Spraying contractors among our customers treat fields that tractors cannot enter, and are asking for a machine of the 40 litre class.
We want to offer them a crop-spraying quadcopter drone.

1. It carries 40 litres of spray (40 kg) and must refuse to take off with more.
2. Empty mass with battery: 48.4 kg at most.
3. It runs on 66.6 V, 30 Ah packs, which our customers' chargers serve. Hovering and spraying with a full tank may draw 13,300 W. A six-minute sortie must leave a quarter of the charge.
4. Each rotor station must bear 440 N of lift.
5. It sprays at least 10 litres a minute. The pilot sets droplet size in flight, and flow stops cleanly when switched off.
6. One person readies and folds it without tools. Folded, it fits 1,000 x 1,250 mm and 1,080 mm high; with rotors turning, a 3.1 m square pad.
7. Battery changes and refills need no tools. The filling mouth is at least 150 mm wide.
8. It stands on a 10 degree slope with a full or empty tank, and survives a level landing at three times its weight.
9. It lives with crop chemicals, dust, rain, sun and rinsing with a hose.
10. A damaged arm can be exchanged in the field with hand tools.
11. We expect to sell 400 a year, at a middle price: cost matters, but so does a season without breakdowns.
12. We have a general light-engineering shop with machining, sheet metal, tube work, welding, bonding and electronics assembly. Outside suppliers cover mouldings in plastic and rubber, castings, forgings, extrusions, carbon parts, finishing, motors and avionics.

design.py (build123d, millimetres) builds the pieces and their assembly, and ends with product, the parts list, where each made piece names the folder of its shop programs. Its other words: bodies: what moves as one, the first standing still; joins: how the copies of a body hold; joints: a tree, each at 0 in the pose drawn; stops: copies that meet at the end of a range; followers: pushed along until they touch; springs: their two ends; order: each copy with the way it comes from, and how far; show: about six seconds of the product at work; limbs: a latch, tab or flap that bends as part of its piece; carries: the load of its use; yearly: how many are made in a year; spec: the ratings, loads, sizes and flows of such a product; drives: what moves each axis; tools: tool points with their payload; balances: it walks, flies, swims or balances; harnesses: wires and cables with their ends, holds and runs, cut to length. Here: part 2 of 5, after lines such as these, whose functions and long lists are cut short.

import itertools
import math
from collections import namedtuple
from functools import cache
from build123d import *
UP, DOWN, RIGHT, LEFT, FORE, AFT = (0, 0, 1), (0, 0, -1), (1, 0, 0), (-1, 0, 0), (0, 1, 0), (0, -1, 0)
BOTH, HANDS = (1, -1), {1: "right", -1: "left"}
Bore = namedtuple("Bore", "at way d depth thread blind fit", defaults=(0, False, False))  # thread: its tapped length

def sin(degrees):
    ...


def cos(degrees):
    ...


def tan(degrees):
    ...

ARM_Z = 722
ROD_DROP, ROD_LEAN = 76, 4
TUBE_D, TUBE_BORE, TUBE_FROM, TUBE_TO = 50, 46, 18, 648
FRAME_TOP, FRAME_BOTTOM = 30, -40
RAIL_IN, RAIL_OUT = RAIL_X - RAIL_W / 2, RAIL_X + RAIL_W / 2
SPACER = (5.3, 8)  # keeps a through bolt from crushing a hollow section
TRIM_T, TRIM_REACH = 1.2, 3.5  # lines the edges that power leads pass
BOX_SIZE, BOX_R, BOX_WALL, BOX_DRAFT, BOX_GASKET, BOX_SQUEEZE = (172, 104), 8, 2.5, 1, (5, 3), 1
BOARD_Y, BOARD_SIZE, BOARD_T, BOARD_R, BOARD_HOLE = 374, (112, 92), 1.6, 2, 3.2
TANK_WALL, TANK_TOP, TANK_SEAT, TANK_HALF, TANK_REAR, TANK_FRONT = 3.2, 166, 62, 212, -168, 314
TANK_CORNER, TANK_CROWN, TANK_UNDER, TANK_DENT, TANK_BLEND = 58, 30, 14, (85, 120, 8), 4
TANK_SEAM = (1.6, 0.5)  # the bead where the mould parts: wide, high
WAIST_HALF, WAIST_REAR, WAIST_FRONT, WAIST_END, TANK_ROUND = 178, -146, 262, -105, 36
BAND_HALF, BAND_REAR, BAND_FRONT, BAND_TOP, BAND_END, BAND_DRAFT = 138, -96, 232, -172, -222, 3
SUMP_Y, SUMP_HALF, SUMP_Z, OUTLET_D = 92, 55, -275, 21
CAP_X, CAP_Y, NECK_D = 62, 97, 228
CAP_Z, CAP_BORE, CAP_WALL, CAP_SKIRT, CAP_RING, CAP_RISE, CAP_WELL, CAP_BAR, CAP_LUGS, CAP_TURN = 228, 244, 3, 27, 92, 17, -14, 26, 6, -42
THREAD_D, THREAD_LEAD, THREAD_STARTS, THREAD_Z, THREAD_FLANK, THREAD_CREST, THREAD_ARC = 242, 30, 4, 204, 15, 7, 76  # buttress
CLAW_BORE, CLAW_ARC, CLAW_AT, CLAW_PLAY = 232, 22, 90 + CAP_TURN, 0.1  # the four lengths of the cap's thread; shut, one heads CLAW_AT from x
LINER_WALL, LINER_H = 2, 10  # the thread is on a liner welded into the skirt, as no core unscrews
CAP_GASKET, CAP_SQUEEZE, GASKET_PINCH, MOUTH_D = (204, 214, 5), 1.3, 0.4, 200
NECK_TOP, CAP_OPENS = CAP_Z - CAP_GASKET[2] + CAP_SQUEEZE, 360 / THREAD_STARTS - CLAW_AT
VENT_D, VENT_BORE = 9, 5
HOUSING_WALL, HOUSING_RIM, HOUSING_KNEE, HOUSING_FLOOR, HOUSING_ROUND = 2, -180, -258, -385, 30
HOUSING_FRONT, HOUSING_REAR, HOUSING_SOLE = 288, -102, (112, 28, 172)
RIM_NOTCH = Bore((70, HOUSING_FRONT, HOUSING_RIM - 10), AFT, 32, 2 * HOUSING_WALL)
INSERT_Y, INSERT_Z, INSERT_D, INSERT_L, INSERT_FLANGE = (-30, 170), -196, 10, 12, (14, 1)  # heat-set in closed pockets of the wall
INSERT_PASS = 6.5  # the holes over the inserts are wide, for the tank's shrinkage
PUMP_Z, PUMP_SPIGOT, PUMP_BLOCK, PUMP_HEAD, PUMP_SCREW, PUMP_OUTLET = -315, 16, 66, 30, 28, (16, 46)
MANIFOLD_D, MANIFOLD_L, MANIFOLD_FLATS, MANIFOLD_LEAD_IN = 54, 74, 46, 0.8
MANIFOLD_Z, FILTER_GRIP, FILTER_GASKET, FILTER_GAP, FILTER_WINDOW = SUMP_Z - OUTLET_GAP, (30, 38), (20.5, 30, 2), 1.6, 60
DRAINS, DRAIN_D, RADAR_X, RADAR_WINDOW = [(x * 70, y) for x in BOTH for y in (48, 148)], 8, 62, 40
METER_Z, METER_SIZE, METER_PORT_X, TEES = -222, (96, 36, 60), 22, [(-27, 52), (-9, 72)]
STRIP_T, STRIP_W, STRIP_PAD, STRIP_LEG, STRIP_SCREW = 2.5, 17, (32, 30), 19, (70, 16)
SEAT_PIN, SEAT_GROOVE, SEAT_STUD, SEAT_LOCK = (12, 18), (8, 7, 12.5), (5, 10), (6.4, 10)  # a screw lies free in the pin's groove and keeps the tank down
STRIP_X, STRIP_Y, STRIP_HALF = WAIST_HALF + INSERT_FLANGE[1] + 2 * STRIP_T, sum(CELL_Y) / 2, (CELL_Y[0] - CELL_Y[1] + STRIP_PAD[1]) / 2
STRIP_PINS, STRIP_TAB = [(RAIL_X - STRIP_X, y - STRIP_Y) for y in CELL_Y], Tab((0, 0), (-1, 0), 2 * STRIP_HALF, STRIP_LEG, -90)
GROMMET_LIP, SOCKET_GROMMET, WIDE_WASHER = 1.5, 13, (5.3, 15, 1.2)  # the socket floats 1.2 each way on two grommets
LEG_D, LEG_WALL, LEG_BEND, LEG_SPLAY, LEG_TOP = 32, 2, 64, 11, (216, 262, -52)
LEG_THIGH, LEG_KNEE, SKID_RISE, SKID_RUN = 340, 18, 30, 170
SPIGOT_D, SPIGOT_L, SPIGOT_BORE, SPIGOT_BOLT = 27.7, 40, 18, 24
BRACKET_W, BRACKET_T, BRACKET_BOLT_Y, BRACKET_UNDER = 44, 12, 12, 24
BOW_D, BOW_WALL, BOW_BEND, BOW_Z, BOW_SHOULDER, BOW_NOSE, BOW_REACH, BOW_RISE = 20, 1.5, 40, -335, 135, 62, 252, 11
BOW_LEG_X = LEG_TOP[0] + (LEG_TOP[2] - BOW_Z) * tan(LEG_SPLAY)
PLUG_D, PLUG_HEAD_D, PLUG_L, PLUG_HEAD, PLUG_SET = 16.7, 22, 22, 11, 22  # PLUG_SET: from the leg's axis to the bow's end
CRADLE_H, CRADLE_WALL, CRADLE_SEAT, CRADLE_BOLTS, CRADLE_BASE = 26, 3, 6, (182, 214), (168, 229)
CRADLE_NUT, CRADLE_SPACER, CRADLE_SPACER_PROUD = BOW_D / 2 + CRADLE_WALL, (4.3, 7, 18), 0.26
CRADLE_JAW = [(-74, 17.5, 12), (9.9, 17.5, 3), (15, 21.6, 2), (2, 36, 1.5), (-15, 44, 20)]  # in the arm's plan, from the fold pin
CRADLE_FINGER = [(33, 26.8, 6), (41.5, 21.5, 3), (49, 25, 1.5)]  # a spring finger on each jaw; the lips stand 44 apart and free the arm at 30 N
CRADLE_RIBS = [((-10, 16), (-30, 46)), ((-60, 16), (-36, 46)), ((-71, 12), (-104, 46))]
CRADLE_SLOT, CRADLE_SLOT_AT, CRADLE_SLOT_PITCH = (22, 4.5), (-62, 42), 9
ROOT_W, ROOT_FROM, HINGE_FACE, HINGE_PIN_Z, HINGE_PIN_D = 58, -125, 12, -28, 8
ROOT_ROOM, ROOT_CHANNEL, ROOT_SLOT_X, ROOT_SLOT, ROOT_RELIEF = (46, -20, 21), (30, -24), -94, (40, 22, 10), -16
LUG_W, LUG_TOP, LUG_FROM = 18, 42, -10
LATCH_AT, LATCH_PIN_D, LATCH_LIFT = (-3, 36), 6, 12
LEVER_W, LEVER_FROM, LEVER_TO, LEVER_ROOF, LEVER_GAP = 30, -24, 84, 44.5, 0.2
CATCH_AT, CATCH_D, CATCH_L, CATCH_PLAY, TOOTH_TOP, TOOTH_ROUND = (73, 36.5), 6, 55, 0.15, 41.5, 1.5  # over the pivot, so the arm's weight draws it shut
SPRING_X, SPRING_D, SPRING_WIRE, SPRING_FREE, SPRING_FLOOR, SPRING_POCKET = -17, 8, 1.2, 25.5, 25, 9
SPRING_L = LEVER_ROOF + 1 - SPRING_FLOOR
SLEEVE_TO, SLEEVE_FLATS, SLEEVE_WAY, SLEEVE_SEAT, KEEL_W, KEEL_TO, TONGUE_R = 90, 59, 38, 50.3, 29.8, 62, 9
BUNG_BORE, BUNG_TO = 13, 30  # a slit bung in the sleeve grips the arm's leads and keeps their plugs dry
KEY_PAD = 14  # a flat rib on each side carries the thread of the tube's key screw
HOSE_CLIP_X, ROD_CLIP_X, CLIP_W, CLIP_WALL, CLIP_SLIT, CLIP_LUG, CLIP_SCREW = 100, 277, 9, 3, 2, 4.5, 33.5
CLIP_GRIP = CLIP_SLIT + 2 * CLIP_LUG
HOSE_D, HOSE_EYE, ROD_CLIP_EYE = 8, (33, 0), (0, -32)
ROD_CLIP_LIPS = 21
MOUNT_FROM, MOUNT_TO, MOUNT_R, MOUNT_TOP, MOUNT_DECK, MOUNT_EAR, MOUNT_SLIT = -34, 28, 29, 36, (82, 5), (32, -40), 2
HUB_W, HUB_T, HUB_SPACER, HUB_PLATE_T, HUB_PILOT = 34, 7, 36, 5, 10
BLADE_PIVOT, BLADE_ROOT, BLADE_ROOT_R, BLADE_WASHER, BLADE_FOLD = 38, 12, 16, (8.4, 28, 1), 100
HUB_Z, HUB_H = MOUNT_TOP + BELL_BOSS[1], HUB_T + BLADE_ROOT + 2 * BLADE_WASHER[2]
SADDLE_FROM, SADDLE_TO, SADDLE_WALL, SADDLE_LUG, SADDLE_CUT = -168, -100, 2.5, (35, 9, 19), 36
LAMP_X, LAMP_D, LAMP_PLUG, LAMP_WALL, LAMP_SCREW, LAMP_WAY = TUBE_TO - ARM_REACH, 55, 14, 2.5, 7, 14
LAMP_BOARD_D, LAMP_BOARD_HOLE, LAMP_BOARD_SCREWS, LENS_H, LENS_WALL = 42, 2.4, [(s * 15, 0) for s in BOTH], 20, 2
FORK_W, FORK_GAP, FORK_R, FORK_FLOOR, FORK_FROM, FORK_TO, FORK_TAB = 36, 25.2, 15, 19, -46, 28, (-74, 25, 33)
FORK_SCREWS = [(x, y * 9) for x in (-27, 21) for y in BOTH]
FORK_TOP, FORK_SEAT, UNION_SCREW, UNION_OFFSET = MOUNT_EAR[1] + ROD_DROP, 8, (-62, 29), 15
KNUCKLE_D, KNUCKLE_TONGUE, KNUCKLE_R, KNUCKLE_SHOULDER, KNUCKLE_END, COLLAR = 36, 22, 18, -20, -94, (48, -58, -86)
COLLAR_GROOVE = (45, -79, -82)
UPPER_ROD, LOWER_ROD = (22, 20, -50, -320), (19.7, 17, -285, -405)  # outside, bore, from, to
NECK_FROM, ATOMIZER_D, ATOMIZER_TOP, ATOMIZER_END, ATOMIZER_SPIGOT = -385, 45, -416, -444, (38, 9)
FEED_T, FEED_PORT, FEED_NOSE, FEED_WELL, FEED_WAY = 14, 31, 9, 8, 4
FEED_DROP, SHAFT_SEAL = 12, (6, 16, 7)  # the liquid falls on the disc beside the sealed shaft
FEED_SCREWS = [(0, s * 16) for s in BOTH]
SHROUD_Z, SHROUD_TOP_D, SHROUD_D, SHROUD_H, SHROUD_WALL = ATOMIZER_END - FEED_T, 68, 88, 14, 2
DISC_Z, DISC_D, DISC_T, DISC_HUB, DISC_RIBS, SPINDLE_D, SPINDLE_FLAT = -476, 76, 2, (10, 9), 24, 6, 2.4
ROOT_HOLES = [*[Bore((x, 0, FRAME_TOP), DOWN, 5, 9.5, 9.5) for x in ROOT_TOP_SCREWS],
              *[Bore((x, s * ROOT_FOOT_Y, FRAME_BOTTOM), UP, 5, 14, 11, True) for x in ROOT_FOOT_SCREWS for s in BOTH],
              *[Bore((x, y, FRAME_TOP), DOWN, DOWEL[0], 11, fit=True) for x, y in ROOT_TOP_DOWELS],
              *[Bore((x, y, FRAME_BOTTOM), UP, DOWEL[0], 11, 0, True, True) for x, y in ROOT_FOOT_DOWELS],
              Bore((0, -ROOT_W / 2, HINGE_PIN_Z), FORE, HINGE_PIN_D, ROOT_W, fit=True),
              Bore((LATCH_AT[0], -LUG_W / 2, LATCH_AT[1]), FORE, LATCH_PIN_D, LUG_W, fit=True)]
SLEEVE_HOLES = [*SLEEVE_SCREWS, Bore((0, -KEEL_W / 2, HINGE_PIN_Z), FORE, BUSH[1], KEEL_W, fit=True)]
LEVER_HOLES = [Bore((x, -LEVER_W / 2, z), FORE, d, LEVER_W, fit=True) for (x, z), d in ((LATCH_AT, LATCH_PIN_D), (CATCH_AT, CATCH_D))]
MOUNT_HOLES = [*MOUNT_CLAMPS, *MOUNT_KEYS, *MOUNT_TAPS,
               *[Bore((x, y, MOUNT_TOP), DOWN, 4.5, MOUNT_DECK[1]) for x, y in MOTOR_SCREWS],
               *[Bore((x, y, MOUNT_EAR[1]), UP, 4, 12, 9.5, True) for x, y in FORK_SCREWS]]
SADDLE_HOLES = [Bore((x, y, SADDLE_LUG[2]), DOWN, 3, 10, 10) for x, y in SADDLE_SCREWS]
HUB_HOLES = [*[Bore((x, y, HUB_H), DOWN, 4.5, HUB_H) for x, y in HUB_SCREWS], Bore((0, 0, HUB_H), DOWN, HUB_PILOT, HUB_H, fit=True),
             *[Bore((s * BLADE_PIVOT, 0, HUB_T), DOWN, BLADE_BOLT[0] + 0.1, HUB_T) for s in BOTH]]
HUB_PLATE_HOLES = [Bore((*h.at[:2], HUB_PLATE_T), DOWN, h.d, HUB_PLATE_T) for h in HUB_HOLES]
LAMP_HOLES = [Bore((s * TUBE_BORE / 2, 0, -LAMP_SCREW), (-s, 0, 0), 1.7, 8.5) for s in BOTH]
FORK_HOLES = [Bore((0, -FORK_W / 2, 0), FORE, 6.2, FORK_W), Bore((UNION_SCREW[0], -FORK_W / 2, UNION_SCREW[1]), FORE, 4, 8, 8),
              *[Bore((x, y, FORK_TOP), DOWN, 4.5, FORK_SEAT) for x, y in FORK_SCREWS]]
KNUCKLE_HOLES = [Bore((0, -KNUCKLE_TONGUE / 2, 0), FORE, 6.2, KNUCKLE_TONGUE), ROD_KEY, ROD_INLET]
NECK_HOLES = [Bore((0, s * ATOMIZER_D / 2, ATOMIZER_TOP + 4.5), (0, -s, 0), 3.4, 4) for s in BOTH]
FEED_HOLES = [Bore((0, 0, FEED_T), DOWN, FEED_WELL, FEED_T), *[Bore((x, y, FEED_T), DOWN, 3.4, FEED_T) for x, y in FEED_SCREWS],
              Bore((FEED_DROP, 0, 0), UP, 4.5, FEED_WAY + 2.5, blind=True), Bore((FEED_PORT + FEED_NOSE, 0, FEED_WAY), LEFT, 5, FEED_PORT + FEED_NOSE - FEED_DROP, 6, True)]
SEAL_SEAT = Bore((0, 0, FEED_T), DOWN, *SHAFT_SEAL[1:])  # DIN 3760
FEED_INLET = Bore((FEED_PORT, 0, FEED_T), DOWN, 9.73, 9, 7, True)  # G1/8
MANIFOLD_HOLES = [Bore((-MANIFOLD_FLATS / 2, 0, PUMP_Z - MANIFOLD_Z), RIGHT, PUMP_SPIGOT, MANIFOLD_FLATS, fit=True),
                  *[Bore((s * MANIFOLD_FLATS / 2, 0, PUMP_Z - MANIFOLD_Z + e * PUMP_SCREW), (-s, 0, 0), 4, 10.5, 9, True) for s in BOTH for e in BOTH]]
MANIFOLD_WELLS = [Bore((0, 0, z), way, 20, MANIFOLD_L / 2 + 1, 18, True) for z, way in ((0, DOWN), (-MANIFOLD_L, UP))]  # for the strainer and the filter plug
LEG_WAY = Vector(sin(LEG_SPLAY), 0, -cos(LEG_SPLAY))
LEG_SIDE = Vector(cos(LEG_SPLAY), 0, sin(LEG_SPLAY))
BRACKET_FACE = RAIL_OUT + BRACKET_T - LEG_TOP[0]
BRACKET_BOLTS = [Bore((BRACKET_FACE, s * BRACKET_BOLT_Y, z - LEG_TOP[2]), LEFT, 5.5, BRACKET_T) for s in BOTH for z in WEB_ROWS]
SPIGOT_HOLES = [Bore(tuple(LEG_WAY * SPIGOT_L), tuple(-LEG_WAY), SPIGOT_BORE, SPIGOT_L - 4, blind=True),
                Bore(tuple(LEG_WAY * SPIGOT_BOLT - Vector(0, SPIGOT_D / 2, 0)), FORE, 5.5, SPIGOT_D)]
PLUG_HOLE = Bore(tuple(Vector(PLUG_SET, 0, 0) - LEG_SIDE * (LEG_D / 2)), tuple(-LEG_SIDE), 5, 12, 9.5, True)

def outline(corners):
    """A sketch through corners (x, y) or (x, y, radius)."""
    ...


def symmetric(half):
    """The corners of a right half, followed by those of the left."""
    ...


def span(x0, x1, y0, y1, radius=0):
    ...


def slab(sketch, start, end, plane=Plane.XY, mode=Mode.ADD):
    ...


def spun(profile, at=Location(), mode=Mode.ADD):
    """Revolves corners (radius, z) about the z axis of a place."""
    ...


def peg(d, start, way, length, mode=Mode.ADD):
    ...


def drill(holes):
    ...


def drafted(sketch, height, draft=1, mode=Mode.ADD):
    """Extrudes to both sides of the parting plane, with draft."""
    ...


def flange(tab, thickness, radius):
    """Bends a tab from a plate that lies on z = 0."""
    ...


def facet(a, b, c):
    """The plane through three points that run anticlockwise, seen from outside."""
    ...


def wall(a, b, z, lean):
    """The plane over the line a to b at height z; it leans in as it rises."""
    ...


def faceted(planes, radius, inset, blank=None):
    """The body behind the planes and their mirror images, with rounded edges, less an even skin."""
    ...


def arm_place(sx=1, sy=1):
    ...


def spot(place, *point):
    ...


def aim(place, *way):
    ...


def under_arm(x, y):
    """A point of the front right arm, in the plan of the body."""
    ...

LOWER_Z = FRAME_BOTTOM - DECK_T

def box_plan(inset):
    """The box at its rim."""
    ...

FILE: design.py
# ======== Tank and spray supply
def shoulder_plan(inset):
    inner, outer, deep = TANK_DENT
    with BuildSketch() as plan:
        add(outline(symmetric([(inner, TANK_REAR + deep, 60), (outer, TANK_REAR, 60), (TANK_HALF, TANK_REAR, TANK_CORNER),
                               (TANK_HALF, TANK_FRONT, TANK_CORNER), (outer, TANK_FRONT, 60), (inner, TANK_FRONT - deep, 60)])))
        if inset:
            offset(amount=-inset)
    return plan.sketch


def upright_walls(half, rear, front, z, lean):
    return [wall((0, front), (half, front), z, lean), wall((half, front), (half, rear), z, lean), wall((half, rear), (0, rear), z, lean)]


def funnel_walls(upper, lower):
    """Side, rear and front between two levels (half width, rear, front, z), and the floor."""
    (x0, r0, f0, z0), (x1, r1, f1, z1) = upper, lower
    return [facet((x0, 0, z0), (x1, 0, z1), (x0, 1, z0)), facet((0, r0, z0), (0, r1, z1), (1, r0, z0)),
            facet((0, f0, z0), (1, f0, z0), (0, f1, z1)), Plane((0, 0, z1), z_dir=DOWN)]


def flank(radius):
    """A point of the thread's underside, half way along a start."""
    return (radius, THREAD_Z + (radius - NECK_D / 2) * tan(THREAD_FLANK))


def thread_run(corners, heading, arc):
    """Corners (radius, z) swept along the first start of the thread, over an arc about a heading."""
    rise = lambda angle: THREAD_LEAD * angle / 360
    start = Location((0, 0, rise(heading - arc / 2 - 180 / THREAD_STARTS)), (0, 0, heading - arc / 2))
    with BuildPart() as run:
        with BuildLine() as path:
            Helix(THREAD_LEAD, rise(arc), NECK_D / 2, (0, 0, THREAD_Z))
        sweep(Plane.XZ * outline(corners), path.wire(), is_frenet=True)
    return start * run.part


def neck_thread(inset):
    """The starts run out at four flats, where the cap's claws pass and the mould parts. The wall follows them inside."""
    (root, low), (crest, z) = flank(NECK_D / 2 - inset), flank(THREAD_D / 2 - inset)
    lift, top, flat = inset / cos(THREAD_FLANK), flank(THREAD_D / 2)[1] + THREAD_CREST - inset * tan(30), root - 1
    foot, head = low + lift, top + (crest - root) * tan(30)
    ridge = [(flat, foot - 4), (root - 0.1, foot, inset + 0.5), (crest, z + lift, 2), (crest, top, 5 - inset), (root - 0.1, head, inset + 0.5), (flat, head + 2)]
    with BuildPart() as thread:
        with PolarLocations(0, THREAD_STARTS):
            add(thread_run(ridge, 180 / THREAD_STARTS, THREAD_ARC))
        slab(span(-flat, flat, -flat, flat), TANK_TOP, NECK_TOP, mode=Mode.INTERSECT)
    return thread.part


@cache
def tank_body(inset):
    waist, band = (WAIST_HALF, WAIST_REAR, WAIST_FRONT), (BAND_HALF, BAND_REAR, BAND_FRONT)
    hips = (BAND_HALF - 24, BAND_REAR + 26, BAND_FRONT - 18, BAND_TOP - 32)
    sump = (SUMP_HALF, SUMP_Y - SUMP_HALF, SUMP_Y + SUMP_HALF, SUMP_Z)
    neck = NECK_D / 2 - inset
    with BuildPart() as body:
        slab(shoulder_plan(inset), TANK_SEAT + inset, TANK_TOP - inset)
        fillet(body.edges().group_by(Axis.Z)[-1], TANK_CROWN - inset)
        fillet(body.edges().group_by(Axis.Z)[0], TANK_UNDER - inset)
        add(faceted([Plane.XY.offset(TANK_SEAT + 60), *upright_walls(*waist, 0, 0), *funnel_walls((*waist, WAIST_END), hips)], TANK_ROUND, inset))
        fillet(body.edges(Select.NEW), TANK_BLEND + inset)
        spun([(0, TANK_TOP - 20), (neck, TANK_TOP - 20), (neck, NECK_TOP - inset, 5 - inset), (0, NECK_TOP - inset)], Pos(CAP_X, CAP_Y))
        fillet(body.edges(Select.NEW), TANK_BLEND + inset)
        add(Pos(CAP_X, CAP_Y) * neck_thread(inset))
        add(faceted([Plane.XY, *upright_walls(*band, BAND_TOP, -BAND_DRAFT), *funnel_walls((*band, BAND_END), sump)], TANK_ROUND, inset))
    return body.part


HOUSING_INSERTS = [Bore((s * (BAND_HALF + (INSERT_Z - BAND_TOP) * tan(BAND_DRAFT)), y, INSERT_Z), (-s * cos(BAND_DRAFT), 0, sin(BAND_DRAFT)), INSERT_D, INSERT_L)
                   for s in BOTH for y in INSERT_Y]
STRIP_INSERTS = [Bore((s * WAIST_HALF, STRIP_Y + e * STRIP_SCREW[0], TANK_SEAT - STRIP_SCREW[1]), (-s, 0, 0), INSERT_D, INSERT_L) for s in BOTH for e in BOTH]
STRIP_HOLES = [Bore((-STRIP_T, e * STRIP_SCREW[0], STRIP_T - STRIP_SCREW[1]), LEFT, INSERT_PASS, STRIP_T) for e in BOTH]
TANK_OUTLET = Bore((0, SUMP_Y, SUMP_Z), UP, OUTLET_D, TANK_WALL + 1)


@cache
def tank_skin(inset):
    """The wall closes round each insert, so no screw reaches the liquid."""
    r, deep, (wide, high) = INSERT_D / 2 + inset, INSERT_L + inset, TANK_SEAM
    root = [(r + inset, -1), (r + inset, inset), (r, inset, 2.5)] if inset else [(r, -1)]
    seam = outline(symmetric([(TANK_HALF + high, TANK_SEAT + TANK_UNDER + 2), (TANK_HALF + high, TANK_TOP + high, TANK_CROWN + high)]))
    with BuildPart() as skin:
        add(tank_body(inset))
        if not inset:
            slab(seam, -CAP_Y - wide / 2, -CAP_Y + wide / 2, Plane.XZ)
        for insert in HOUSING_INSERTS + STRIP_INSERTS:
            spun([(0, -1), *root, (r, deep, 1 + inset), (0, deep)], Plane(insert.at, z_dir=insert.way).location, Mode.SUBTRACT)
    return skin.part


def make_tank():
    with BuildPart() as tank:
        add(tank_skin(0))
        add(tank_skin(TANK_WALL), mode=Mode.SUBTRACT)
        peg(MOUTH_D, (CAP_X, CAP_Y, NECK_TOP - 10), UP, 20, Mode.SUBTRACT)
        drill([TANK_OUTLET])
    return tank.part


def strip_plan():
    """A strip under the tank's shoulder, with a pad and a pin for each of two load cells."""
    wide, long = STRIP_PAD
    half = [(0, STRIP_HALF), (wide, STRIP_HALF, 4), (wide, STRIP_HALF - long, 4), (STRIP_W, STRIP_HALF - long, 4)]
    with BuildSketch() as plan:
        add(outline(half + [(x, -y, *radius) for x, y, *radius in half[::-1]]))
        with Locations(*STRIP_PINS):
            Circle(SEAT_STUD[0] / 2, mode=Mode.SUBTRACT)
    return plan.sketch


def make_seat_strip():
    with BuildPart() as strip:
        slab(strip_plan(), 0, STRIP_T)
        flange(STRIP_TAB, STRIP_T, STRIP_T)
        drill(STRIP_HOLES)
    return strip.part


SEAT_PIN_TAP = Bore((0, 0, 0), DOWN, SEAT_STUD[0], 11, 9, True)


def seat_pin_profile():
    """From the tip up, without the groove."""
    r, long = SEAT_PIN[0] / 2, SEAT_PIN[1]
    return [(0, -long), (r - 2.5, -long), (r, 3 - long), (r, 0), (0, 0)]


def make_seat_pin():
    d, top, bottom = SEAT_GROOVE
    with BuildPart() as pin:
        spun(seat_pin_profile())
        spun([(d / 2, -top), (d, -top), (d, -bottom), (d / 2, -bottom)], mode=Mode.SUBTRACT)
        drill([SEAT_PIN_TAP])
    return pin.part


def cap_body(inset):
    """The cap's outside, or with inset its inside. z = 0 is the face that presses the gasket."""
    rim, top, crest, well = CAP_BORE / 2 + CAP_WALL - inset, CAP_WALL - inset, CAP_RISE - inset, CAP_WELL - inset
    skirt = rim + (0.3 if inset else 0.8)
    bar = CAP_BAR / 2 - inset
    with BuildPart() as body:
        slab(outline(symmetric([(bar + 1, well - 1), (bar, crest - 2, 4 - inset)])), 8 - CAP_RING, CAP_RING - 8, Plane.YZ)
        spun([(0, -CAP_SKIRT - inset), (skirt, -CAP_SKIRT - inset), (rim, top, 4 - inset), (CAP_RING + 1 - inset, top), (CAP_RING - inset, crest, 4 - inset),
              (CAP_RING - 13 + inset, crest, 4 - inset), (CAP_RING - 17 + inset, well, 3 + inset), (0, well)])
    return body.part


def liner_section(bore):
    """With draft inside and out."""
    inner, outer, top = bore / 2, CAP_BORE / 2 + LINER_WALL, LINER_H - CAP_SKIRT
    return [(inner, -CAP_SKIRT), (outer, -CAP_SKIRT), (outer - 0.25, top), (inner + 0.25, top)]


def make_cap_liner():
    (tip, low), (root, high) = flank(CLAW_BORE / 2), flank(CAP_BORE / 2 + 1)
    claw = [(tip - 0.3, low - 8), (root, low - 8), (root, high - CLAW_PLAY), (tip, low - CLAW_PLAY)]
    with BuildPart() as liner:
        spun(liner_section(CAP_BORE))
        with PolarLocations(0, THREAD_STARTS, -CAP_TURN):
            add(Pos(0, 0, -CAP_Z) * thread_run(claw, CLAW_AT, CLAW_ARC))
        split(bisect_by=Plane.XY.offset(-CAP_SKIRT))
    return liner.part


def cap_room():
    with BuildPart() as room:
        add(cap_body(CAP_WALL))
        spun(liner_section(CLAW_BORE))
    return room.part


def make_cap():
    with BuildPart() as cap:
        add(cap_body(0))
        with BuildSketch(Plane.XY.offset(CAP_WALL - 2)):
            with PolarLocations((CAP_BORE / 2 + CAP_RING - 2) / 2, CAP_LUGS, 30):
                RectangleRounded(CAP_BORE / 2 - CAP_RING + 3, 4.4, 1.5)
        extrude(amount=CAP_RISE + 2, taper=1.5)
        add(cap_room(), mode=Mode.SUBTRACT)
        for radius, side in zip((CAP_GASKET[1] / 2 - GASKET_PINCH, CAP_GASKET[0] / 2 + GASKET_PINCH), BOTH):  # two ribs pinch the gasket
            spun([(radius, 0), (radius + side * 0.05, -2.5), (radius + side * 1.5, -2.5), (radius + side * 1.7, 0)])
        peg(VENT_D, (0, 0, 0), UP, CAP_RISE, Mode.SUBTRACT)
    return cap.part


HOUSING_HALF = BAND_HALF + (INSERT_FLANGE[1] + HOUSING_WALL) / cos(BAND_DRAFT)
METER_PLACE = Location((0, HOUSING_FRONT + (METER_Z - BAND_TOP) * tan(BAND_DRAFT) - HOUSING_WALL / cos(BAND_DRAFT), METER_Z), (-BAND_DRAFT, 0, 0))
METER_TAPS = [Bore((s * 38, 0, 0), AFT, 4, 10, 8, True) for s in BOTH]
RADAR_TAPS = [Bore((0, s * 28, 0), UP, 3, 9, 7, True) for s in BOTH]
HOUSING_HOLES = [*[Bore(tuple(Vector(h.at) - Vector(h.way) * (INSERT_FLANGE[1] + HOUSING_WALL)), h.way, INSERT_PASS, 3) for h in HOUSING_INSERTS],
                 *[Bore(tuple(spot(METER_PLACE, h.at[0], HOUSING_WALL, 0)), tuple(aim(METER_PLACE, *AFT)), 4.5, 3) for h in METER_TAPS],
                 *[Bore((RADAR_X, SUMP_Y + h.at[1], HOUSING_FLOOR), UP, 3.4, 3) for h in RADAR_TAPS],
                 *[Bore((x, y, HOUSING_FLOOR), UP, DRAIN_D, 3) for x, y in DRAINS]]


@cache
def housing_body(inset):
    rim = (HOUSING_HALF, HOUSING_REAR, HOUSING_FRONT)
    return faceted([Plane.XY.offset(HOUSING_RIM + 60), *upright_walls(*rim, BAND_TOP, -BAND_DRAFT),
                    *funnel_walls((*rim, HOUSING_KNEE), (*HOUSING_SOLE, HOUSING_FLOOR))], HOUSING_ROUND, inset)


def make_pump_housing():
    with BuildPart() as housing:
        add(housing_body(0))
        split(bisect_by=Plane.XY.offset(HOUSING_RIM), keep=Keep.BOTTOM)
        add(housing_body(HOUSING_WALL), mode=Mode.SUBTRACT)
        for x, d in ((RADAR_X, RADAR_WINDOW), (0, FILTER_WINDOW)):
            peg(d, (x, SUMP_Y, HOUSING_FLOOR), UP, HOUSING_WALL, Mode.SUBTRACT)
        drill([*HOUSING_HOLES, RIM_NOTCH])
    return housing.part


MANIFOLD_PROFILE = [(0, 0), (MANIFOLD_D / 2 - 1, 0), (MANIFOLD_D / 2, -1), (MANIFOLD_D / 2, 1 - MANIFOLD_L), (MANIFOLD_D / 2 - 1, -MANIFOLD_L), (0, -MANIFOLD_L)]


def make_outlet_manifold():
    with BuildPart() as manifold:
        spun(MANIFOLD_PROFILE)
        slab(span(-MANIFOLD_FLATS / 2, MANIFOLD_FLATS / 2, -MANIFOLD_D, MANIFOLD_D), -MANIFOLD_L, 0, mode=Mode.INTERSECT)
        drill(MANIFOLD_WELLS + MANIFOLD_HOLES)
        chamfer([edge for edge in manifold.edges().filter_by(GeomType.CIRCLE) if abs(edge.radius - PUMP_SPIGOT / 2) < 0.01], MANIFOLD_LEAD_IN)
    return manifold.part


# ======== Landing gear
def bent_line(points, radius):
    with BuildLine() as line:
        FilletPolyline(*points, radius=radius)
    return line.wire()


def tube_along(path, d, bore):
    with BuildSketch(Plane(path @ 0, z_dir=path % 0)) as section:
        Circle(d / 2)
        Circle(bore / 2, mode=Mode.SUBTRACT)
    sweep(section.sketch, path)


def skid_point(y, down):
    return Vector(0, y, 0) + LEG_WAY * down


FOOT_DOWN = (ARM_Z + LEG_TOP[2] - LEG_D / 2) / cos(LEG_SPLAY) - LEG_BEND  # the centre of the foot's bend
KNEE_DOWN = LEG_THIGH + LEG_BEND * tan(LEG_KNEE / 2)
FOOT_Y = LEG_TOP[1] + (FOOT_DOWN - KNEE_DOWN) * tan(LEG_KNEE) - LEG_BEND / cos(LEG_KNEE)
BOW_DOWN = (LEG_TOP[2] - BOW_Z) / cos(LEG_SPLAY)
SKID_HOLES = [*[Bore(tuple(skid_point(s * (LEG_TOP[1] + LEG_D / 2), SPIGOT_BOLT)), (0, -s, 0), 5.5, LEG_D) for s in BOTH],
              *[Bore(tuple(skid_point(s * LEG_TOP[1], BOW_DOWN) + LEG_SIDE * (LEG_D / 2)), tuple(-LEG_SIDE), d, deep)
                for d, deep in ((5.5, LEG_D), (SPACER[1] + 0.1, 2 * LEG_WALL)) for s in BOTH]]


def foot_point(angle, onward=0):
    """A point of the front foot's bend, counted from its lowest point toward the leg, and on along the tangent."""
    return skid_point(FOOT_Y + LEG_BEND * sin(angle) + onward * cos(angle), FOOT_DOWN + LEG_BEND * cos(angle) - onward * sin(angle))


def skid_corners():
    half = [skid_point(LEG_TOP[1], 0), skid_point(LEG_TOP[1], KNEE_DOWN), foot_point(-SKID_RISE, LEG_BEND * tan((90 + LEG_KNEE + SKID_RISE) / 2)),
            foot_point(-SKID_RISE, -SKID_RUN - LEG_BEND * tan(SKID_RISE / 2))]
    return half + [Vector(p.X, -p.Y, p.Z) for p in half[::-1]]


def make_skid():
    with BuildPart() as skid:
        tube_along(bent_line(skid_corners(), LEG_BEND), LEG_D, LEG_D - 2 * LEG_WALL)
        drill(SKID_HOLES)
    return skid.part


def bow_corners():
    half = [(BOW_LEG_X - PLUG_SET, 0, 0), (BOW_SHOULDER, 0, 0), (BOW_NOSE, BOW_REACH * cos(BOW_RISE), BOW_REACH * sin(BOW_RISE))]
    return [Vector(p) for p in symmetric(half)]


BOW_HOLES = [Bore((s * x, -BOW_D / 2, 0), FORE, d, deep) for d, deep in ((4.5, BOW_D), (CRADLE_SPACER[1] + 0.1, 3 * BOW_WALL)) for s in BOTH for x in CRADLE_BOLTS]

def make_cross_bow():
    with BuildPart() as bow:
        tube_along(bent_line(bow_corners(), BOW_BEND), BOW_D, BOW_D - 2 * BOW_WALL)
        drill(BOW_HOLES)
    return bow.part


PLUG_PROFILE = [(0, -PLUG_L), (PLUG_D / 2 - 0.8, -PLUG_L), (PLUG_D / 2, 0.8 - PLUG_L), (PLUG_D / 2, 0), (PLUG_HEAD_D / 2, 0), (PLUG_HEAD_D / 2, PLUG_HEAD), (0, PLUG_HEAD)]


def make_bow_plug():
    with BuildPart() as plug:
        spun(PLUG_PROFILE, Rot(0, 90, 0))
        peg(LEG_D, Vector(PLUG_SET, 0, 0) - LEG_WAY * LEG_D, LEG_WAY, 2 * LEG_D, Mode.SUBTRACT)
        drill([PLUG_HOLE])
    return plug.part


def bracket_corners():
    """The leg bracket seen along the rail, from the top of the face that lies on the rail."""
    rail, ledge, top = RAIL_OUT - LEG_TOP[0], LOWER_Z - LEG_TOP[2], FRAME_TOP - 2 - LEG_TOP[2]
    inner, outer = LEG_SIDE * -BRACKET_UNDER, LEG_SIDE * (LEG_D / 2 + 1)
    return [(rail, top, 1), (rail, ledge), (inner.X, ledge, 1), (inner.X, inner.Z), (outer.X, outer.Z), (outer.X, ledge, 3), (BRACKET_FACE, ledge + 10, 7), (BRACKET_FACE, top, 2)]


def make_leg_bracket():
    with BuildPart() as bracket:
        slab(outline(bracket_corners()), -BRACKET_W / 2, BRACKET_W / 2, Plane.XZ)
        spun([(0, 0), (SPIGOT_D / 2, 0), (SPIGOT_D / 2, SPIGOT_L - 1), (SPIGOT_D / 2 - 1, SPIGOT_L), (0, SPIGOT_L)], Plane((0, 0, 0), z_dir=LEG_WAY).location)
        drill(BRACKET_BOLTS + SPIGOT_HOLES)
    return bracket.part


def cradle_point(x, y, *radius):
    px, py = under_arm(x, y)
    return (px, py - LEG_TOP[1], *radius)


def cradle_plan(finger=CRADLE_FINGER):
    """The fork into which the folded arm snaps, with a deep slot for the rod. y = 0 is the bow's axis."""
    inner, outer = [[cradle_point(x, s * y, r) for x, y, r in [*CRADLE_JAW[:-1], *finger, CRADLE_JAW[-1]]] for s in BOTH]
    return outline([(CRADLE_BASE[0], CRADLE_SEAT), (CRADLE_BASE[1], CRADLE_SEAT), cradle_point(-94, -45, 10), *outer[::-1], *inner, cradle_point(-84, 40, 20)])


def cradle_windows():
    ribs = [[cradle_point(x, s * y) for x, y in rib] for rib in CRADLE_RIBS for s in BOTH] + [[(sum(CRADLE_BOLTS) / 2, 0), cradle_point(-72, 3)]]
    with BuildSketch() as windows:
        add(cradle_plan(finger=()))
        offset(amount=-CRADLE_WALL)
        for (x0, y0), (x1, y1) in ribs:
            with Locations(Location((x0, y0), math.degrees(math.atan2(y1 - y0, x1 - x0)))):
                Rectangle(math.hypot(x1 - x0, y1 - y0), CRADLE_WALL - 0.5, align=(Align.MIN, Align.CENTER), mode=Mode.SUBTRACT)
    return windows.sketch


def cradle_slots(side):
    """The pair of slots in the outer wall of one jaw, as the slide that forms them."""
    along, across = CRADLE_SLOT_AT
    x, y = cradle_point(along, side * across)
    with BuildPart() as slots:
        with BuildSketch(Plane((x, y + side * 25, 0), x_dir=RIGHT, z_dir=(0, -side, 0))):
            with GridLocations(0, CRADLE_SLOT_PITCH, 1, 2):
                RectangleRounded(*CRADLE_SLOT, 2)
        extrude(amount=45, taper=0.7)
        split(bisect_by=Plane((*cradle_point(along, side * (across - 5.5)), 0), z_dir=aim(arm_place(), 0, side, 0)))
    return slots.part


def make_arm_cradle():
    with BuildPart() as cradle:
        drafted(cradle_plan(), CRADLE_H)
        drafted(cradle_windows(), CRADLE_H, -0.6, Mode.SUBTRACT)
        add([cradle_slots(side) for side in BOTH], mode=Mode.SUBTRACT)
        slab(outline([(y, z) for z, y in symmetric([(11, CRADLE_SEAT + 2), (4.5, CRADLE_NUT)])]), CRADLE_BASE[0] + 0.5, CRADLE_BASE[1] - 2, Plane.YZ)
        slab(span(CRADLE_BASE[0], CRADLE_BASE[0] + 2, BOW_D / 2 + 0.5, CRADLE_NUT - 0.5), 0, 2.6)  # gate pad
        peg(BOW_D, (CRADLE_BASE[0] - 20, 0, 0), RIGHT, 100, Mode.SUBTRACT)
        for x in CRADLE_BOLTS:
            peg(4.5, (x, 0, 0), FORE, BOW_D / 2 + 5, Mode.SUBTRACT)
    return cradle.part


# ======== Arm hinge
def root_section():
    half, (room, floor, roof), (channel, web) = ROOT_W / 2, ROOT_ROOM, ROOT_CHANNEL
    with BuildSketch() as section:
        Circle(half)
        add(outline(symmetric([(half, FRAME_BOTTOM, 1.5), (half, 0)])))
        add(outline(symmetric([(half - 6, 17), (LEVER_W / 2, FRAME_TOP, 2), (LUG_W / 2, FRAME_TOP), (LUG_W / 2, LUG_TOP, 1)])))
        add(outline(symmetric([(room / 2, floor, 5), (room / 2, roof, 19)])), mode=Mode.SUBTRACT)
        add(span(-channel / 2, channel / 2, FRAME_BOTTOM, web), mode=Mode.SUBTRACT)
    return section.sketch


def root_side():
    return outline([(ROOT_FROM, FRAME_BOTTOM), (HINGE_FACE, FRAME_BOTTOM, HINGE_FACE), (HINGE_FACE, LUG_TOP), (LUG_FROM, LUG_TOP), (LUG_FROM, FRAME_TOP), (ROOT_FROM, FRAME_TOP)])


def root_slot():
    long, wide, radius = ROOT_SLOT
    return span(ROOT_SLOT_X - long / 2, ROOT_SLOT_X + long / 2, -wide / 2, wide / 2, radius)


def root_relief():
    return span(ROOT_RELIEF, HINGE_FACE + 12, -ROOT_CHANNEL[0] / 2, ROOT_CHANNEL[0] / 2, 5.5)


def make_arm_root():
    with BuildPart() as root:
        slab(root_section(), ROOT_FROM, HINGE_FACE, Plane.YZ)
        slab(root_side(), -ROOT_W, ROOT_W, Plane.XZ, Mode.INTERSECT)
        slab(root_slot(), FRAME_BOTTOM, 0, mode=Mode.SUBTRACT)
        slab(root_relief(), FRAME_BOTTOM, 0, mode=Mode.SUBTRACT)
        peg(SPRING_POCKET, (SPRING_X, 0, SPRING_FLOOR), UP, 10, Mode.SUBTRACT)
        drill(ROOT_HOLES)
    return root.part


def sleeve_section():
    with BuildSketch() as section:
        Circle(ROOT_W / 2)
        RectangleRounded(SLEEVE_FLATS, KEY_PAD, 1)
        add(span(-KEEL_W / 2, KEEL_W / 2, HINGE_PIN_Z - TONGUE_R, 0))
        add(span(-LUG_W / 2, LUG_W / 2, 0, TOOTH_TOP, 1))
        Circle(SLEEVE_WAY / 2, mode=Mode.SUBTRACT)
    return section.sketch


def tongue_side():
    with BuildSketch() as side:
        with Locations((0, HINGE_PIN_Z)):
            Circle(TONGUE_R)
            Rectangle(HINGE_FACE, 2 * TONGUE_R, align=(Align.MIN, Align.CENTER))
    return side.sketch


TOOTH_FACE, CATCH_REST = CATCH_AT[0] - CATCH_D / 2 - CATCH_PLAY, CATCH_AT[1] - CATCH_D / 2


def make_hinge_sleeve():
    with BuildPart() as sleeve:
        slab(sleeve_section(), HINGE_FACE, SLEEVE_TO, Plane.YZ)
        slab(tongue_side(), -KEEL_W / 2, KEEL_W / 2, Plane.XZ)
        slab(outline([(TOOTH_FACE - 4, TOOTH_TOP), (TOOTH_FACE, TOOTH_TOP, TOOTH_ROUND), (TOOTH_FACE, CATCH_REST), (SLEEVE_TO, CATCH_REST), (SLEEVE_TO, ROOT_W)]),
             -LUG_W, LUG_W, Plane.XZ, Mode.SUBTRACT)
        slab(span(KEEL_TO, SLEEVE_TO, -KEEL_W, KEEL_W), -ROOT_W, -ROOT_W / 2, mode=Mode.SUBTRACT)
        spun([(0, TUBE_FROM), (SLEEVE_SEAT / 2, TUBE_FROM), (SLEEVE_SEAT / 2, SLEEVE_TO - 0.8), (SLEEVE_SEAT / 2 + 0.8, SLEEVE_TO), (0, SLEEVE_TO)], Rot(0, 90, 0), Mode.SUBTRACT)
        drill(SLEEVE_HOLES)
    return sleeve.part


def lever_side():
    (x, z), sole = LATCH_AT, FRAME_TOP + 0.5
    heel = z - (z - FRAME_TOP) / cos(LATCH_LIFT)  # lifted, the tail lies flat on the root
    return outline([(LEVER_FROM, heel + (x - LEVER_FROM) * tan(LATCH_LIFT), 2), (x - (sole - heel) / tan(LATCH_LIFT), sole), (HINGE_FACE + 4, sole, 10), (HINGE_FACE + 14, 28, 10),
                    (LEVER_TO, 28, 2), (LEVER_TO, 46.5, 4), (24, 53, 250), (LEVER_FROM, 48.5, 4)])


def lever_channel():
    return span(LEVER_FROM - 10, LEVER_TO + 10, -LUG_W / 2 - LEVER_GAP, LUG_W / 2 + LEVER_GAP)


def make_latch_lever():
    with BuildPart() as lever:
        slab(lever_side(), -LEVER_W / 2, LEVER_W / 2, Plane.XZ)
        slab(lever_channel(), 0, LEVER_ROOF, mode=Mode.SUBTRACT)
        peg(SPRING_POCKET, (SPRING_X, 0, SPRING_FLOOR), UP, SPRING_L, Mode.SUBTRACT)
        drill(LEVER_HOLES)
    return lever.part


def pin_profile(d, grip):
    """A headed pin, from its tip. It is 0.04 under its bore and 0.2 longer than its grip."""
    r, tip, head = d / 2 - 0.02, -grip - 0.2, d / 2 + 2.5
    return [(0, tip), (r - 0.4, tip), (r, tip + 0.4), (r, 0), (head, 0), (head, 2), (head - 0.5, 2.5), (0, 2.5)]


def pin_hole(d, grip):
    return Bore((0, 0, -grip - 0.2), UP, d // 2, d + 3, d + 0.5, True)


def make_pin(d, grip):
    with BuildPart() as pin:
        spun(pin_profile(d, grip))
        drill([pin_hole(d, grip)])
    return pin.part


def make_hinge_pin():
    return make_pin(HINGE_PIN_D, ROOT_W)


def make_latch_pin():
    return make_pin(LATCH_PIN_D, LEVER_W)


def make_latch_spring():
    return make_ring(SPRING_D - 2 * SPRING_WIRE, SPRING_D, SPRING_L)


def clip_plan(lugs):
    """A slit ring for the arm tube. With its lugs up (1) it has a closed hose eye and the rod's fork, with them down (-1) an open eye."""
    rod, bar = UPPER_ROD[0] / 2, ROD_CLIP_EYE[1] - HOSE_D / 2
    with BuildSketch() as plan:
        Circle(TUBE_D / 2 + CLIP_WALL)
        add(span(-CLIP_SLIT / 2 - CLIP_LUG, CLIP_SLIT / 2 + CLIP_LUG, 0, lugs * (CLIP_SCREW + 5), 1.5))
        if lugs > 0:
            add(span(-rod - CLIP_WALL, rod + CLIP_WALL, -ROD_DROP - 16, 0, 1))
            add(span(-rod, rod, rod + CLIP_WALL - ROD_DROP, bar - 2.5, 0.8), mode=Mode.SUBTRACT)
            add([span(s * (HOSE_D / 2 + 2), s * rod, bar, -TUBE_D / 2 - 2, 0.8) for s in BOTH], mode=Mode.SUBTRACT)
            jaw = [(rod + 2, -ROD_DROP - 20), (ROD_CLIP_LIPS / 2, -ROD_DROP - 6), (ROD_CLIP_LIPS / 2, -ROD_DROP - 4), (rod + 0.2, -ROD_DROP - 1.5), (rod + 0.2, rod - ROD_DROP, 1.5)]
            add(outline(symmetric(jaw)), mode=Mode.SUBTRACT)
            with Locations(ROD_CLIP_EYE):
                Circle(HOSE_D / 2, mode=Mode.SUBTRACT)
        else:
            with Locations(HOSE_EYE):
                Circle(HOSE_D / 2 + 2.2)
                Circle(HOSE_D / 2, mode=Mode.SUBTRACT)
                Rectangle(HOSE_D, HOSE_D - 3, align=(Align.MIN, Align.CENTER), mode=Mode.SUBTRACT)
        Circle(TUBE_D / 2, mode=Mode.SUBTRACT)
        add(span(-CLIP_SLIT / 2, CLIP_SLIT / 2, 0, lugs * TUBE_D), mode=Mode.SUBTRACT)
    return plan.sketch


def clip_holes(lugs):
    return [Bore((CLIP_GRIP / 2, lugs * CLIP_SCREW, 0), LEFT, 3.4, CLIP_GRIP)]


def clip_blank(lugs):
    face = clip_plan(lugs).face()
    with BuildPart() as clip:
        drafted(Face(face.outer_wire()), CLIP_W, 0.6)
        for window in face.inner_wires():
            drafted(Face(window), CLIP_W, -0.6, Mode.SUBTRACT)
    return clip.part


def make_hose_clip():
    with BuildPart() as clip:
        add(clip_blank(-1))
        drill(clip_holes(-1))
    return clip.part


def make_rod_clip():
    with BuildPart() as clip:
        add(clip_blank(1))
        drill(clip_holes(1))
    return clip.part


# ======== Motor pod
def mount_section(bore=TUBE_D):
    with BuildSketch() as section:
        Circle(MOUNT_R)
        RectangleRounded(SLEEVE_FLATS, KEY_PAD, 1)
        add(outline(symmetric([(22, 10), (22, MOUNT_TOP - MOUNT_DECK[1], 3), (MOUNT_DECK[0] / 2, MOUNT_TOP - MOUNT_DECK[1], 1), (MOUNT_DECK[0] / 2, MOUNT_TOP, 1)])))
        add(span(-MOUNT_EAR[0] / 2, MOUNT_EAR[0] / 2, MOUNT_EAR[1], 0, 1))
        with Locations((15, 27.5), (-15, 27.5)):
            Circle(3.2, mode=Mode.SUBTRACT)
        Circle(bore / 2, mode=Mode.SUBTRACT)
    return section.sketch


def make_motor_mount():
    with BuildPart() as mount:
        slab(mount_section(), MOUNT_FROM, MOUNT_TO, Plane.YZ)
        spun([(0, MOUNT_FROM), (TUBE_D / 2 + 0.8, MOUNT_FROM), (0, MOUNT_FROM + TUBE_D / 2 + 0.8)], Rot(0, 90, 0), Mode.SUBTRACT)
        slab(span(MOUNT_FROM, MOUNT_TO, -MOUNT_SLIT / 2, MOUNT_SLIT / 2), MOUNT_EAR[1], 0, mode=Mode.SUBTRACT)
        drill(MOUNT_HOLES)
    return mount.part


def saddle_section():
    inner, outer, (reach, under, top) = TUBE_D / 2, TUBE_D / 2 + SADDLE_WALL, SADDLE_LUG
    with BuildSketch() as section:
        Circle(outer)
        add(span(-outer, outer, 0, outer), mode=Mode.SUBTRACT)
        add(outline(symmetric([(outer, 0), (outer, under, 1), (reach, under, 1), (reach, top, 1)])))
        Circle(inner, mode=Mode.SUBTRACT)
        add(span(-inner, inner, 0, outer), mode=Mode.SUBTRACT)
    return section.sketch


def saddle_cut():
    middle = (SADDLE_FROM + SADDLE_TO) / 2
    return span(middle - SADDLE_CUT / 2, middle + SADDLE_CUT / 2, -TUBE_D, TUBE_D)


def make_controller_saddle():
    with BuildPart() as saddle:
        slab(saddle_section(), SADDLE_FROM, SADDLE_TO, Plane.YZ)
        slab(saddle_cut(), SADDLE_LUG[1] - 2, TUBE_D, mode=Mode.SUBTRACT)
        drill(SADDLE_HOLES)
    return saddle.part


def hub_plan():
    with BuildSketch() as plan:
        SlotCenterToCenter(2 * BLADE_PIVOT, HUB_W)
    return plan.sketch


def make_propeller_hub():
    with BuildPart() as hub:
        slab(hub_plan(), 0, HUB_T)
        slab(span(-HUB_SPACER / 2, HUB_SPACER / 2, -HUB_W / 2, HUB_W / 2), HUB_T, HUB_H)
        drill(HUB_HOLES)
    return hub.part


def make_hub_plate():
    with BuildPart() as plate:
        slab(hub_plan(), 0, HUB_PLATE_T)
        drill(HUB_PLATE_HOLES)
    return plate.part


def lamp_blank():
    plug = TUBE_BORE / 2 - 0.1
    with BuildPart() as housing:
        spun([(LAMP_WAY / 2, 0), (plug - LAMP_WALL, 0), (plug - LAMP_WALL + 0.2, -LAMP_PLUG), (plug - 0.2, -LAMP_PLUG, 0.6), (plug, 0), (LAMP_D / 2, 0), (LAMP_D / 2, 1.5),
              (LAMP_D / 2 - LENS_WALL - 0.15, 1.5), (LAMP_D / 2 - LENS_WALL - 0.2, LAMP_WALL), (LAMP_WAY / 2, LAMP_WALL)])
        for x, y in LAMP_BOARD_SCREWS:
            spun([(0, 0), (2.5, 0), (2.4, -3), (0, -3)], Pos(x, y))
            with BuildSketch(Plane((math.copysign(plug - 4.4, x), 0, 0), x_dir=RIGHT, z_dir=DOWN)):
                RectangleRounded(6.6, 4.5, 1)
            extrude(amount=LAMP_SCREW + 2.5, taper=0.6)
            peg(1.7, (x, y, LAMP_WALL), DOWN, LAMP_WALL + LAMP_PLUG, Mode.SUBTRACT)
    return housing.part


def make_lamp_housing():
    with BuildPart() as housing:
        add(lamp_blank())
        drill(LAMP_HOLES)
    return housing.part


def lens_profile(inset):
    rim = LAMP_D / 2 - inset
    return [(0, 0), (rim, 0), (rim - 0.6, LENS_H - 5 - inset, 9 - inset), (10, LENS_H - inset, 40 - inset), (0, LENS_H - inset)]


def make_lens():
    with BuildPart() as lens:
        spun(lens_profile(0))
        slab(span(-9, 9, -LAMP_D / 2 - 13, 0, 4), 0, LENS_WALL)  # shields the cable's outlet
        with BuildSketch(Plane((0, -LAMP_D / 2 - 4, LENS_WALL))):
            with GridLocations(6.5, 0, 3, 1):
                Rectangle(1.3, 13)
        extrude(amount=3, taper=1)
        spun(lens_profile(LENS_WALL), mode=Mode.SUBTRACT)
    return lens.part


def make_lamp_board():
    with BuildPart() as board:
        with BuildSketch():
            Circle(LAMP_BOARD_D / 2)
            with Locations(*LAMP_BOARD_SCREWS):
                Circle(LAMP_BOARD_HOLE / 2, mode=Mode.SUBTRACT)
        extrude(amount=BOARD_T)
    return board.part


# ======== Drop rod and atomizer
def fork_side():
    tip, under, over = FORK_TAB
    return outline([(FORK_TO, FORK_TOP), (FORK_FROM, FORK_TOP), (FORK_FROM - 5, over, 5.5), (tip, over, 3), (tip, under, 3), (FORK_FROM - 2, under, 5.5), (FORK_FROM + 4, FORK_FLOOR, 3),
                    (-FORK_R, FORK_FLOOR, 5.5), (-FORK_R, -FORK_R, FORK_R - 1), (FORK_R, -FORK_R, FORK_R - 1), (FORK_R, FORK_FLOOR, 5.5), (FORK_TO, FORK_FLOOR, 3)])


def fork_gap():
    return span(-42, FORK_TO + 10, -FORK_GAP / 2, FORK_GAP / 2, 5.5)


def fork_eye():
    return span(FORK_TAB[0] + 5, FORK_FROM - 2, 8 - FORK_W / 2, FORK_W / 2 - 8, 5.5)


def make_rod_fork():
    with BuildPart() as fork:
        slab(fork_side(), -FORK_W / 2, FORK_W / 2, Plane.XZ)
        slab(fork_gap(), -FORK_R, FORK_FLOOR, mode=Mode.SUBTRACT)
        slab(fork_eye(), 0, FORK_TOP, mode=Mode.SUBTRACT)
        for x, y in FORK_SCREWS:
            peg(8, (x, y, FORK_TOP - FORK_SEAT), DOWN, FORK_TOP, Mode.SUBTRACT)
        drill(FORK_HOLES)
    return fork.part


def knuckle_profile():
    """From the rod's end up."""
    r, (collar, top, bottom) = KNUCKLE_D / 2, COLLAR
    return [(0, KNUCKLE_END), (r - 3, KNUCKLE_END), (r - 2, KNUCKLE_END + 1), (r - 2, bottom), (collar / 2 - 2, bottom), (collar / 2, bottom + 2),
            (collar / 2, top - 2), (collar / 2 - 2, top), (r + 3, top), (r + 3, top + 6), (r, top + 8), (r, FORK_FLOOR + 2), (0, FORK_FLOOR + 2)]


def knuckle_head():
    """The tongue seen along its bolt: round inboard, with a heel that lies on the fork's floor when the rod is down."""
    floor, r = FORK_FLOOR / cos(ROD_LEAN), COLLAR[0] / 2 + 1
    return outline([(-r, KNUCKLE_END), (r, KNUCKLE_END), (r, floor + r * tan(ROD_LEAN)),
                    (-KNUCKLE_R - 0.5, floor - (KNUCKLE_R + 0.5) * tan(ROD_LEAN), KNUCKLE_R + 1), (-KNUCKLE_R - 0.5, KNUCKLE_SHOULDER), (-r, KNUCKLE_SHOULDER)])


def make_rod_knuckle():
    root, top, bottom = COLLAR_GROOVE
    with BuildPart() as knuckle:
        spun(knuckle_profile())
        spun([(root / 2, top), (root, top), (root, bottom), (root / 2, bottom)], mode=Mode.SUBTRACT)
        slab(knuckle_head(), -COLLAR[0], COLLAR[0], Plane.XZ, Mode.INTERSECT)
        for side in BOTH:
            slab(span(-KNUCKLE_D, KNUCKLE_D, side * KNUCKLE_TONGUE / 2, side * KNUCKLE_D), KNUCKLE_SHOULDER, KNUCKLE_D, mode=Mode.SUBTRACT)
        drill([KNUCKLE_SEAT, *KNUCKLE_HOLES])
    return knuckle.part


KNUCKLE_SEAT = Bore((0, 0, KNUCKLE_END), UP, UPPER_ROD[0] + 0.25, UPPER_ROD[2] - KNUCKLE_END, blind=True)
NECK_OUTSIDE = [(12.5, NECK_FROM), (13, NECK_FROM - 0.5), (13, NECK_FROM - 8), (ATOMIZER_D / 2, NECK_FROM - 19), (ATOMIZER_D / 2, ATOMIZER_TOP)]
NECK_INSIDE = [(ATOMIZER_SPIGOT[0] / 2 + 0.5, ATOMIZER_TOP), (ATOMIZER_SPIGOT[0] / 2, ATOMIZER_TOP + 0.5), (ATOMIZER_SPIGOT[0] / 2, ATOMIZER_TOP + ATOMIZER_SPIGOT[1] + 0.5),
               (10, ATOMIZER_TOP + ATOMIZER_SPIGOT[1] + 0.5), (10, NECK_FROM)]


def make_atomizer_neck():
    with BuildPart() as neck:
        spun(NECK_OUTSIDE + NECK_INSIDE)
        drill(NECK_HOLES)
    return neck.part


def feed_plan():
    with BuildSketch() as plan:
        Circle(ATOMIZER_D / 2)
        with Locations((FEED_PORT / 2, 0)):
            SlotCenterToCenter(FEED_PORT, 2 * FEED_NOSE)
        fillet([v for v in plan.vertices() if abs(abs(v.Y) - FEED_NOSE) < 0.01 and v.X < ATOMIZER_D / 2], 8.5)
    return plan.sketch


def make_feed_collar():
    with BuildPart() as collar:
        slab(feed_plan(), 0, FEED_T)
        drill([SEAL_SEAT, FEED_INLET, *FEED_HOLES])
        chamfer([edge for edge in collar.edges().filter_by(GeomType.CIRCLE).group_by(Axis.Z)[-1] if abs(edge.radius - SEAL_SEAT.d / 2) < 0.01], 0.5)
    return collar.part


def shroud_profile(inset):
    lean = math.degrees(math.atan2((SHROUD_D - SHROUD_TOP_D) / 2, SHROUD_H - 2))
    return [(0, -inset), (SHROUD_TOP_D / 2 - inset * tan((90 - lean) / 2), -inset, 3 - inset), (SHROUD_D / 2 - inset * tan((90 - lean) / 2) - inset / 2 - 0.05, 2 - SHROUD_H - inset / 2),
            (SHROUD_D / 2 - inset * 0.9, -SHROUD_H), (0, -SHROUD_H)]


def make_shroud():
    with BuildPart() as shroud:
        spun(shroud_profile(0))
        spun(shroud_profile(SHROUD_WALL), mode=Mode.SUBTRACT)
        drill([Bore((x, y, 0), DOWN, d, SHROUD_WALL) for x, y, d in [(0, 0, FEED_WELL + 2), (FEED_DROP, 0, 7), *[(*screw, 3.4) for screw in FEED_SCREWS]]])
    return shroud.part


def spindle_section(play=0):
    with BuildSketch() as section:
        Circle(SPINDLE_D / 2 + play)
        add(span(SPINDLE_FLAT + play, SPINDLE_D, -SPINDLE_D, SPINDLE_D), mode=Mode.SUBTRACT)
    return section.sketch


def make_spray_disc():
    hub, high = DISC_HUB[0] / 2, DISC_HUB[1]
    with BuildPart() as disc:
        spun([(1.7, 0), (DISC_D / 2 - 0.1, 0), (DISC_D / 2, DISC_T), (hub + 0.2, DISC_T, 1), (hub, high), (1.7, high)])
        with BuildSketch(Plane.XY.offset(DISC_T)):
            with PolarLocations(DISC_D / 2 - 12, DISC_RIBS):
                Rectangle(22, 1.2)
        extrude(amount=1.5, taper=2)
        slab(spindle_section(0.05), DISC_T, high, mode=Mode.SUBTRACT)
    return disc.part


# ======== Standard parts
CAP_HEADS = {3: (5.5, 2.5), 4: (7, 3), 5: (8.5, 4), 6: (10, 5)}  # ISO 4762: head, key
BUTTON_HEADS = {3: (5.7, 2), 4: (7.6, 2.5), 5: (9.5, 3)}  # ISO 7380: head, key
LOCK_NUTS = {3: (5.5, 2.4, 4), 4: (7, 3.2, 5), 5: (8, 4.7, 6.2), 6: (10, 5.2, 7)}  # ISO 10511: flats, hexagon, height
THIN_NUTS = {8: 13, 10: 16}  # ISO 4035: flats


def hexagon(flats):
    with BuildSketch() as sketch:
        RegularPolygon(flats / 2, 6, major_radius=False)
    return sketch.sketch


def make_ring(bore, d, length):
    with BuildPart() as ring:
        with BuildSketch():
            Circle(d / 2)
            Circle(bore / 2, mode=Mode.SUBTRACT)
        extrude(amount=length)
    return ring.part


@cache
def make_fastener(name):
    """A screw or nut by its standard's name. Screws in metal threads that have no lock nut go in with medium threadlocker."""
    standard, size = name.split()
    d, length = (*map(float, size.lstrip("M").split("x")), 0)[:2]
    shank = [(0, -length), (0.38 * d, -length), (d / 2, 0.12 * d - length), (d / 2, 0)]
    with BuildPart() as part:
        if standard == "ISO4762":
            head, key = CAP_HEADS[d]
            spun([*shank, (head / 2, 0), (head / 2, 0.9 * d), (0.45 * head, d), (0, d)])
            slab(hexagon(key), 0.45 * d, d, mode=Mode.SUBTRACT)
        elif standard == "ISO7380":
            head, key = BUTTON_HEADS[d]
            spun([*shank, (head / 2, 0), (head / 2, 0.1 * d), (0.4 * head, 0.38 * d), (0.3 * head, 0.55 * d), (0, 0.55 * d)])
            slab(hexagon(key), 0.2 * d, d, mode=Mode.SUBTRACT)
        elif standard == "ISO4026":
            spun([*shank, (0, 0)])
            slab(hexagon(d / 2), -0.4 * d, 0, mode=Mode.SUBTRACT)
        elif standard == "TAPPING":
            spun([(0, -length), (0.1 * d, -length), (d / 2, 0.8 * d - length), (d / 2, 0), (0.95 * d, 0), (0.95 * d, 0.83 * d, 0.35 * d), (0, 0.83 * d)])
            for turn in (0, 90):
                slab(Rot(0, 0, turn) * span(-d / 2, d / 2, -0.1 * d, 0.1 * d), 0.4 * d, d, mode=Mode.SUBTRACT)
        elif standard == "ISO4035":
            slab(hexagon(THIN_NUTS[d]), 0, d / 2)
            peg(d, (0, 0, 0), UP, d, Mode.SUBTRACT)
        else:
            flats, body, height = LOCK_NUTS[d]
            slab(hexagon(flats), 0, body)
            spun([(0, body), (0.47 * flats, body), (0.4 * flats, height), (0, height)])
            peg(d, (0, 0, 0), UP, height, Mode.SUBTRACT)
    return part.part


def make_grooved_pin(d, length):
    r = d / 2
    with BuildPart() as pin:
        spun([(0, 0), (r - 0.6, 0), (r, 0.6), (r, length - 0.6), (r - 0.6, length), (0, length)])
        with PolarLocations(r, 3, 15):  # the grooves' lips swell it to 6.25 until it is driven in
            Box(0.5, 0.5, 2 * length, rotation=(0, 0, 45), mode=Mode.SUBTRACT)
    return pin.part


def post_taps(d, length, stud):
    deep = min(length - 1, 2.5 * d)
    return [Bore((0, 0, length), DOWN, d, deep, deep)] + ([] if stud else [Bore((0, 0, 0), UP, d, deep, deep)])


def make_post(d, length, stud):
    with BuildPart() as post:
        slab(hexagon(CAP_HEADS[d][0]), 0, length)
        if stud:
            peg(d, (0, 0, 0), DOWN, stud)
        drill(post_taps(d, length, stud))
    return post.part


def make_grommet(hole, bore, panel, reach=2):
    rim = hole / 2 + reach
    with BuildPart() as grommet:
        spun([(bore / 2, -GROMMET_LIP), (rim - 0.4, -GROMMET_LIP), (rim, 0.4 - GROMMET_LIP), (rim, 0), (hole / 2, 0), (hole / 2, panel), (rim, panel),
              (rim, panel + GROMMET_LIP - 0.4), (rim - 0.4, panel + GROMMET_LIP), (bore / 2, panel + GROMMET_LIP)])
    return grommet.part


def make_edge_trim(opening, panel):
    long, wide, radius = opening
    grown = lambda by: span(-long / 2 - by, long / 2 + by, -wide / 2 - by, wide / 2 + by, radius + by)
    with BuildPart() as trim:
        slab(grown(0), 0, panel)
        for z in (-TRIM_T, panel):
            slab(grown(TRIM_REACH), z, z + TRIM_T)
        slab(grown(-TRIM_T), -TRIM_T, panel + TRIM_T, mode=Mode.SUBTRACT)
    return trim.part


def make_arm_bung():
    bore, seat, face = BUNG_BORE / 2, SLEEVE_WAY / 2 + 0.4, HINGE_FACE + 1
    with BuildPart() as bung:
        spun([(bore, face, 5), (seat, face), (seat, TUBE_FROM + 4), (seat - 1.5, BUNG_TO), (bore, BUNG_TO, 2)])
    return bung.part


def make_box_gasket():
    wide, thick = BOX_GASKET
    with BuildPart() as gasket:
        slab(box_plan((BOX_WALL - wide) / 2), 0, thick)
        slab(box_plan((BOX_WALL + wide) / 2), 0, thick, mode=Mode.SUBTRACT)
    return gasket.part
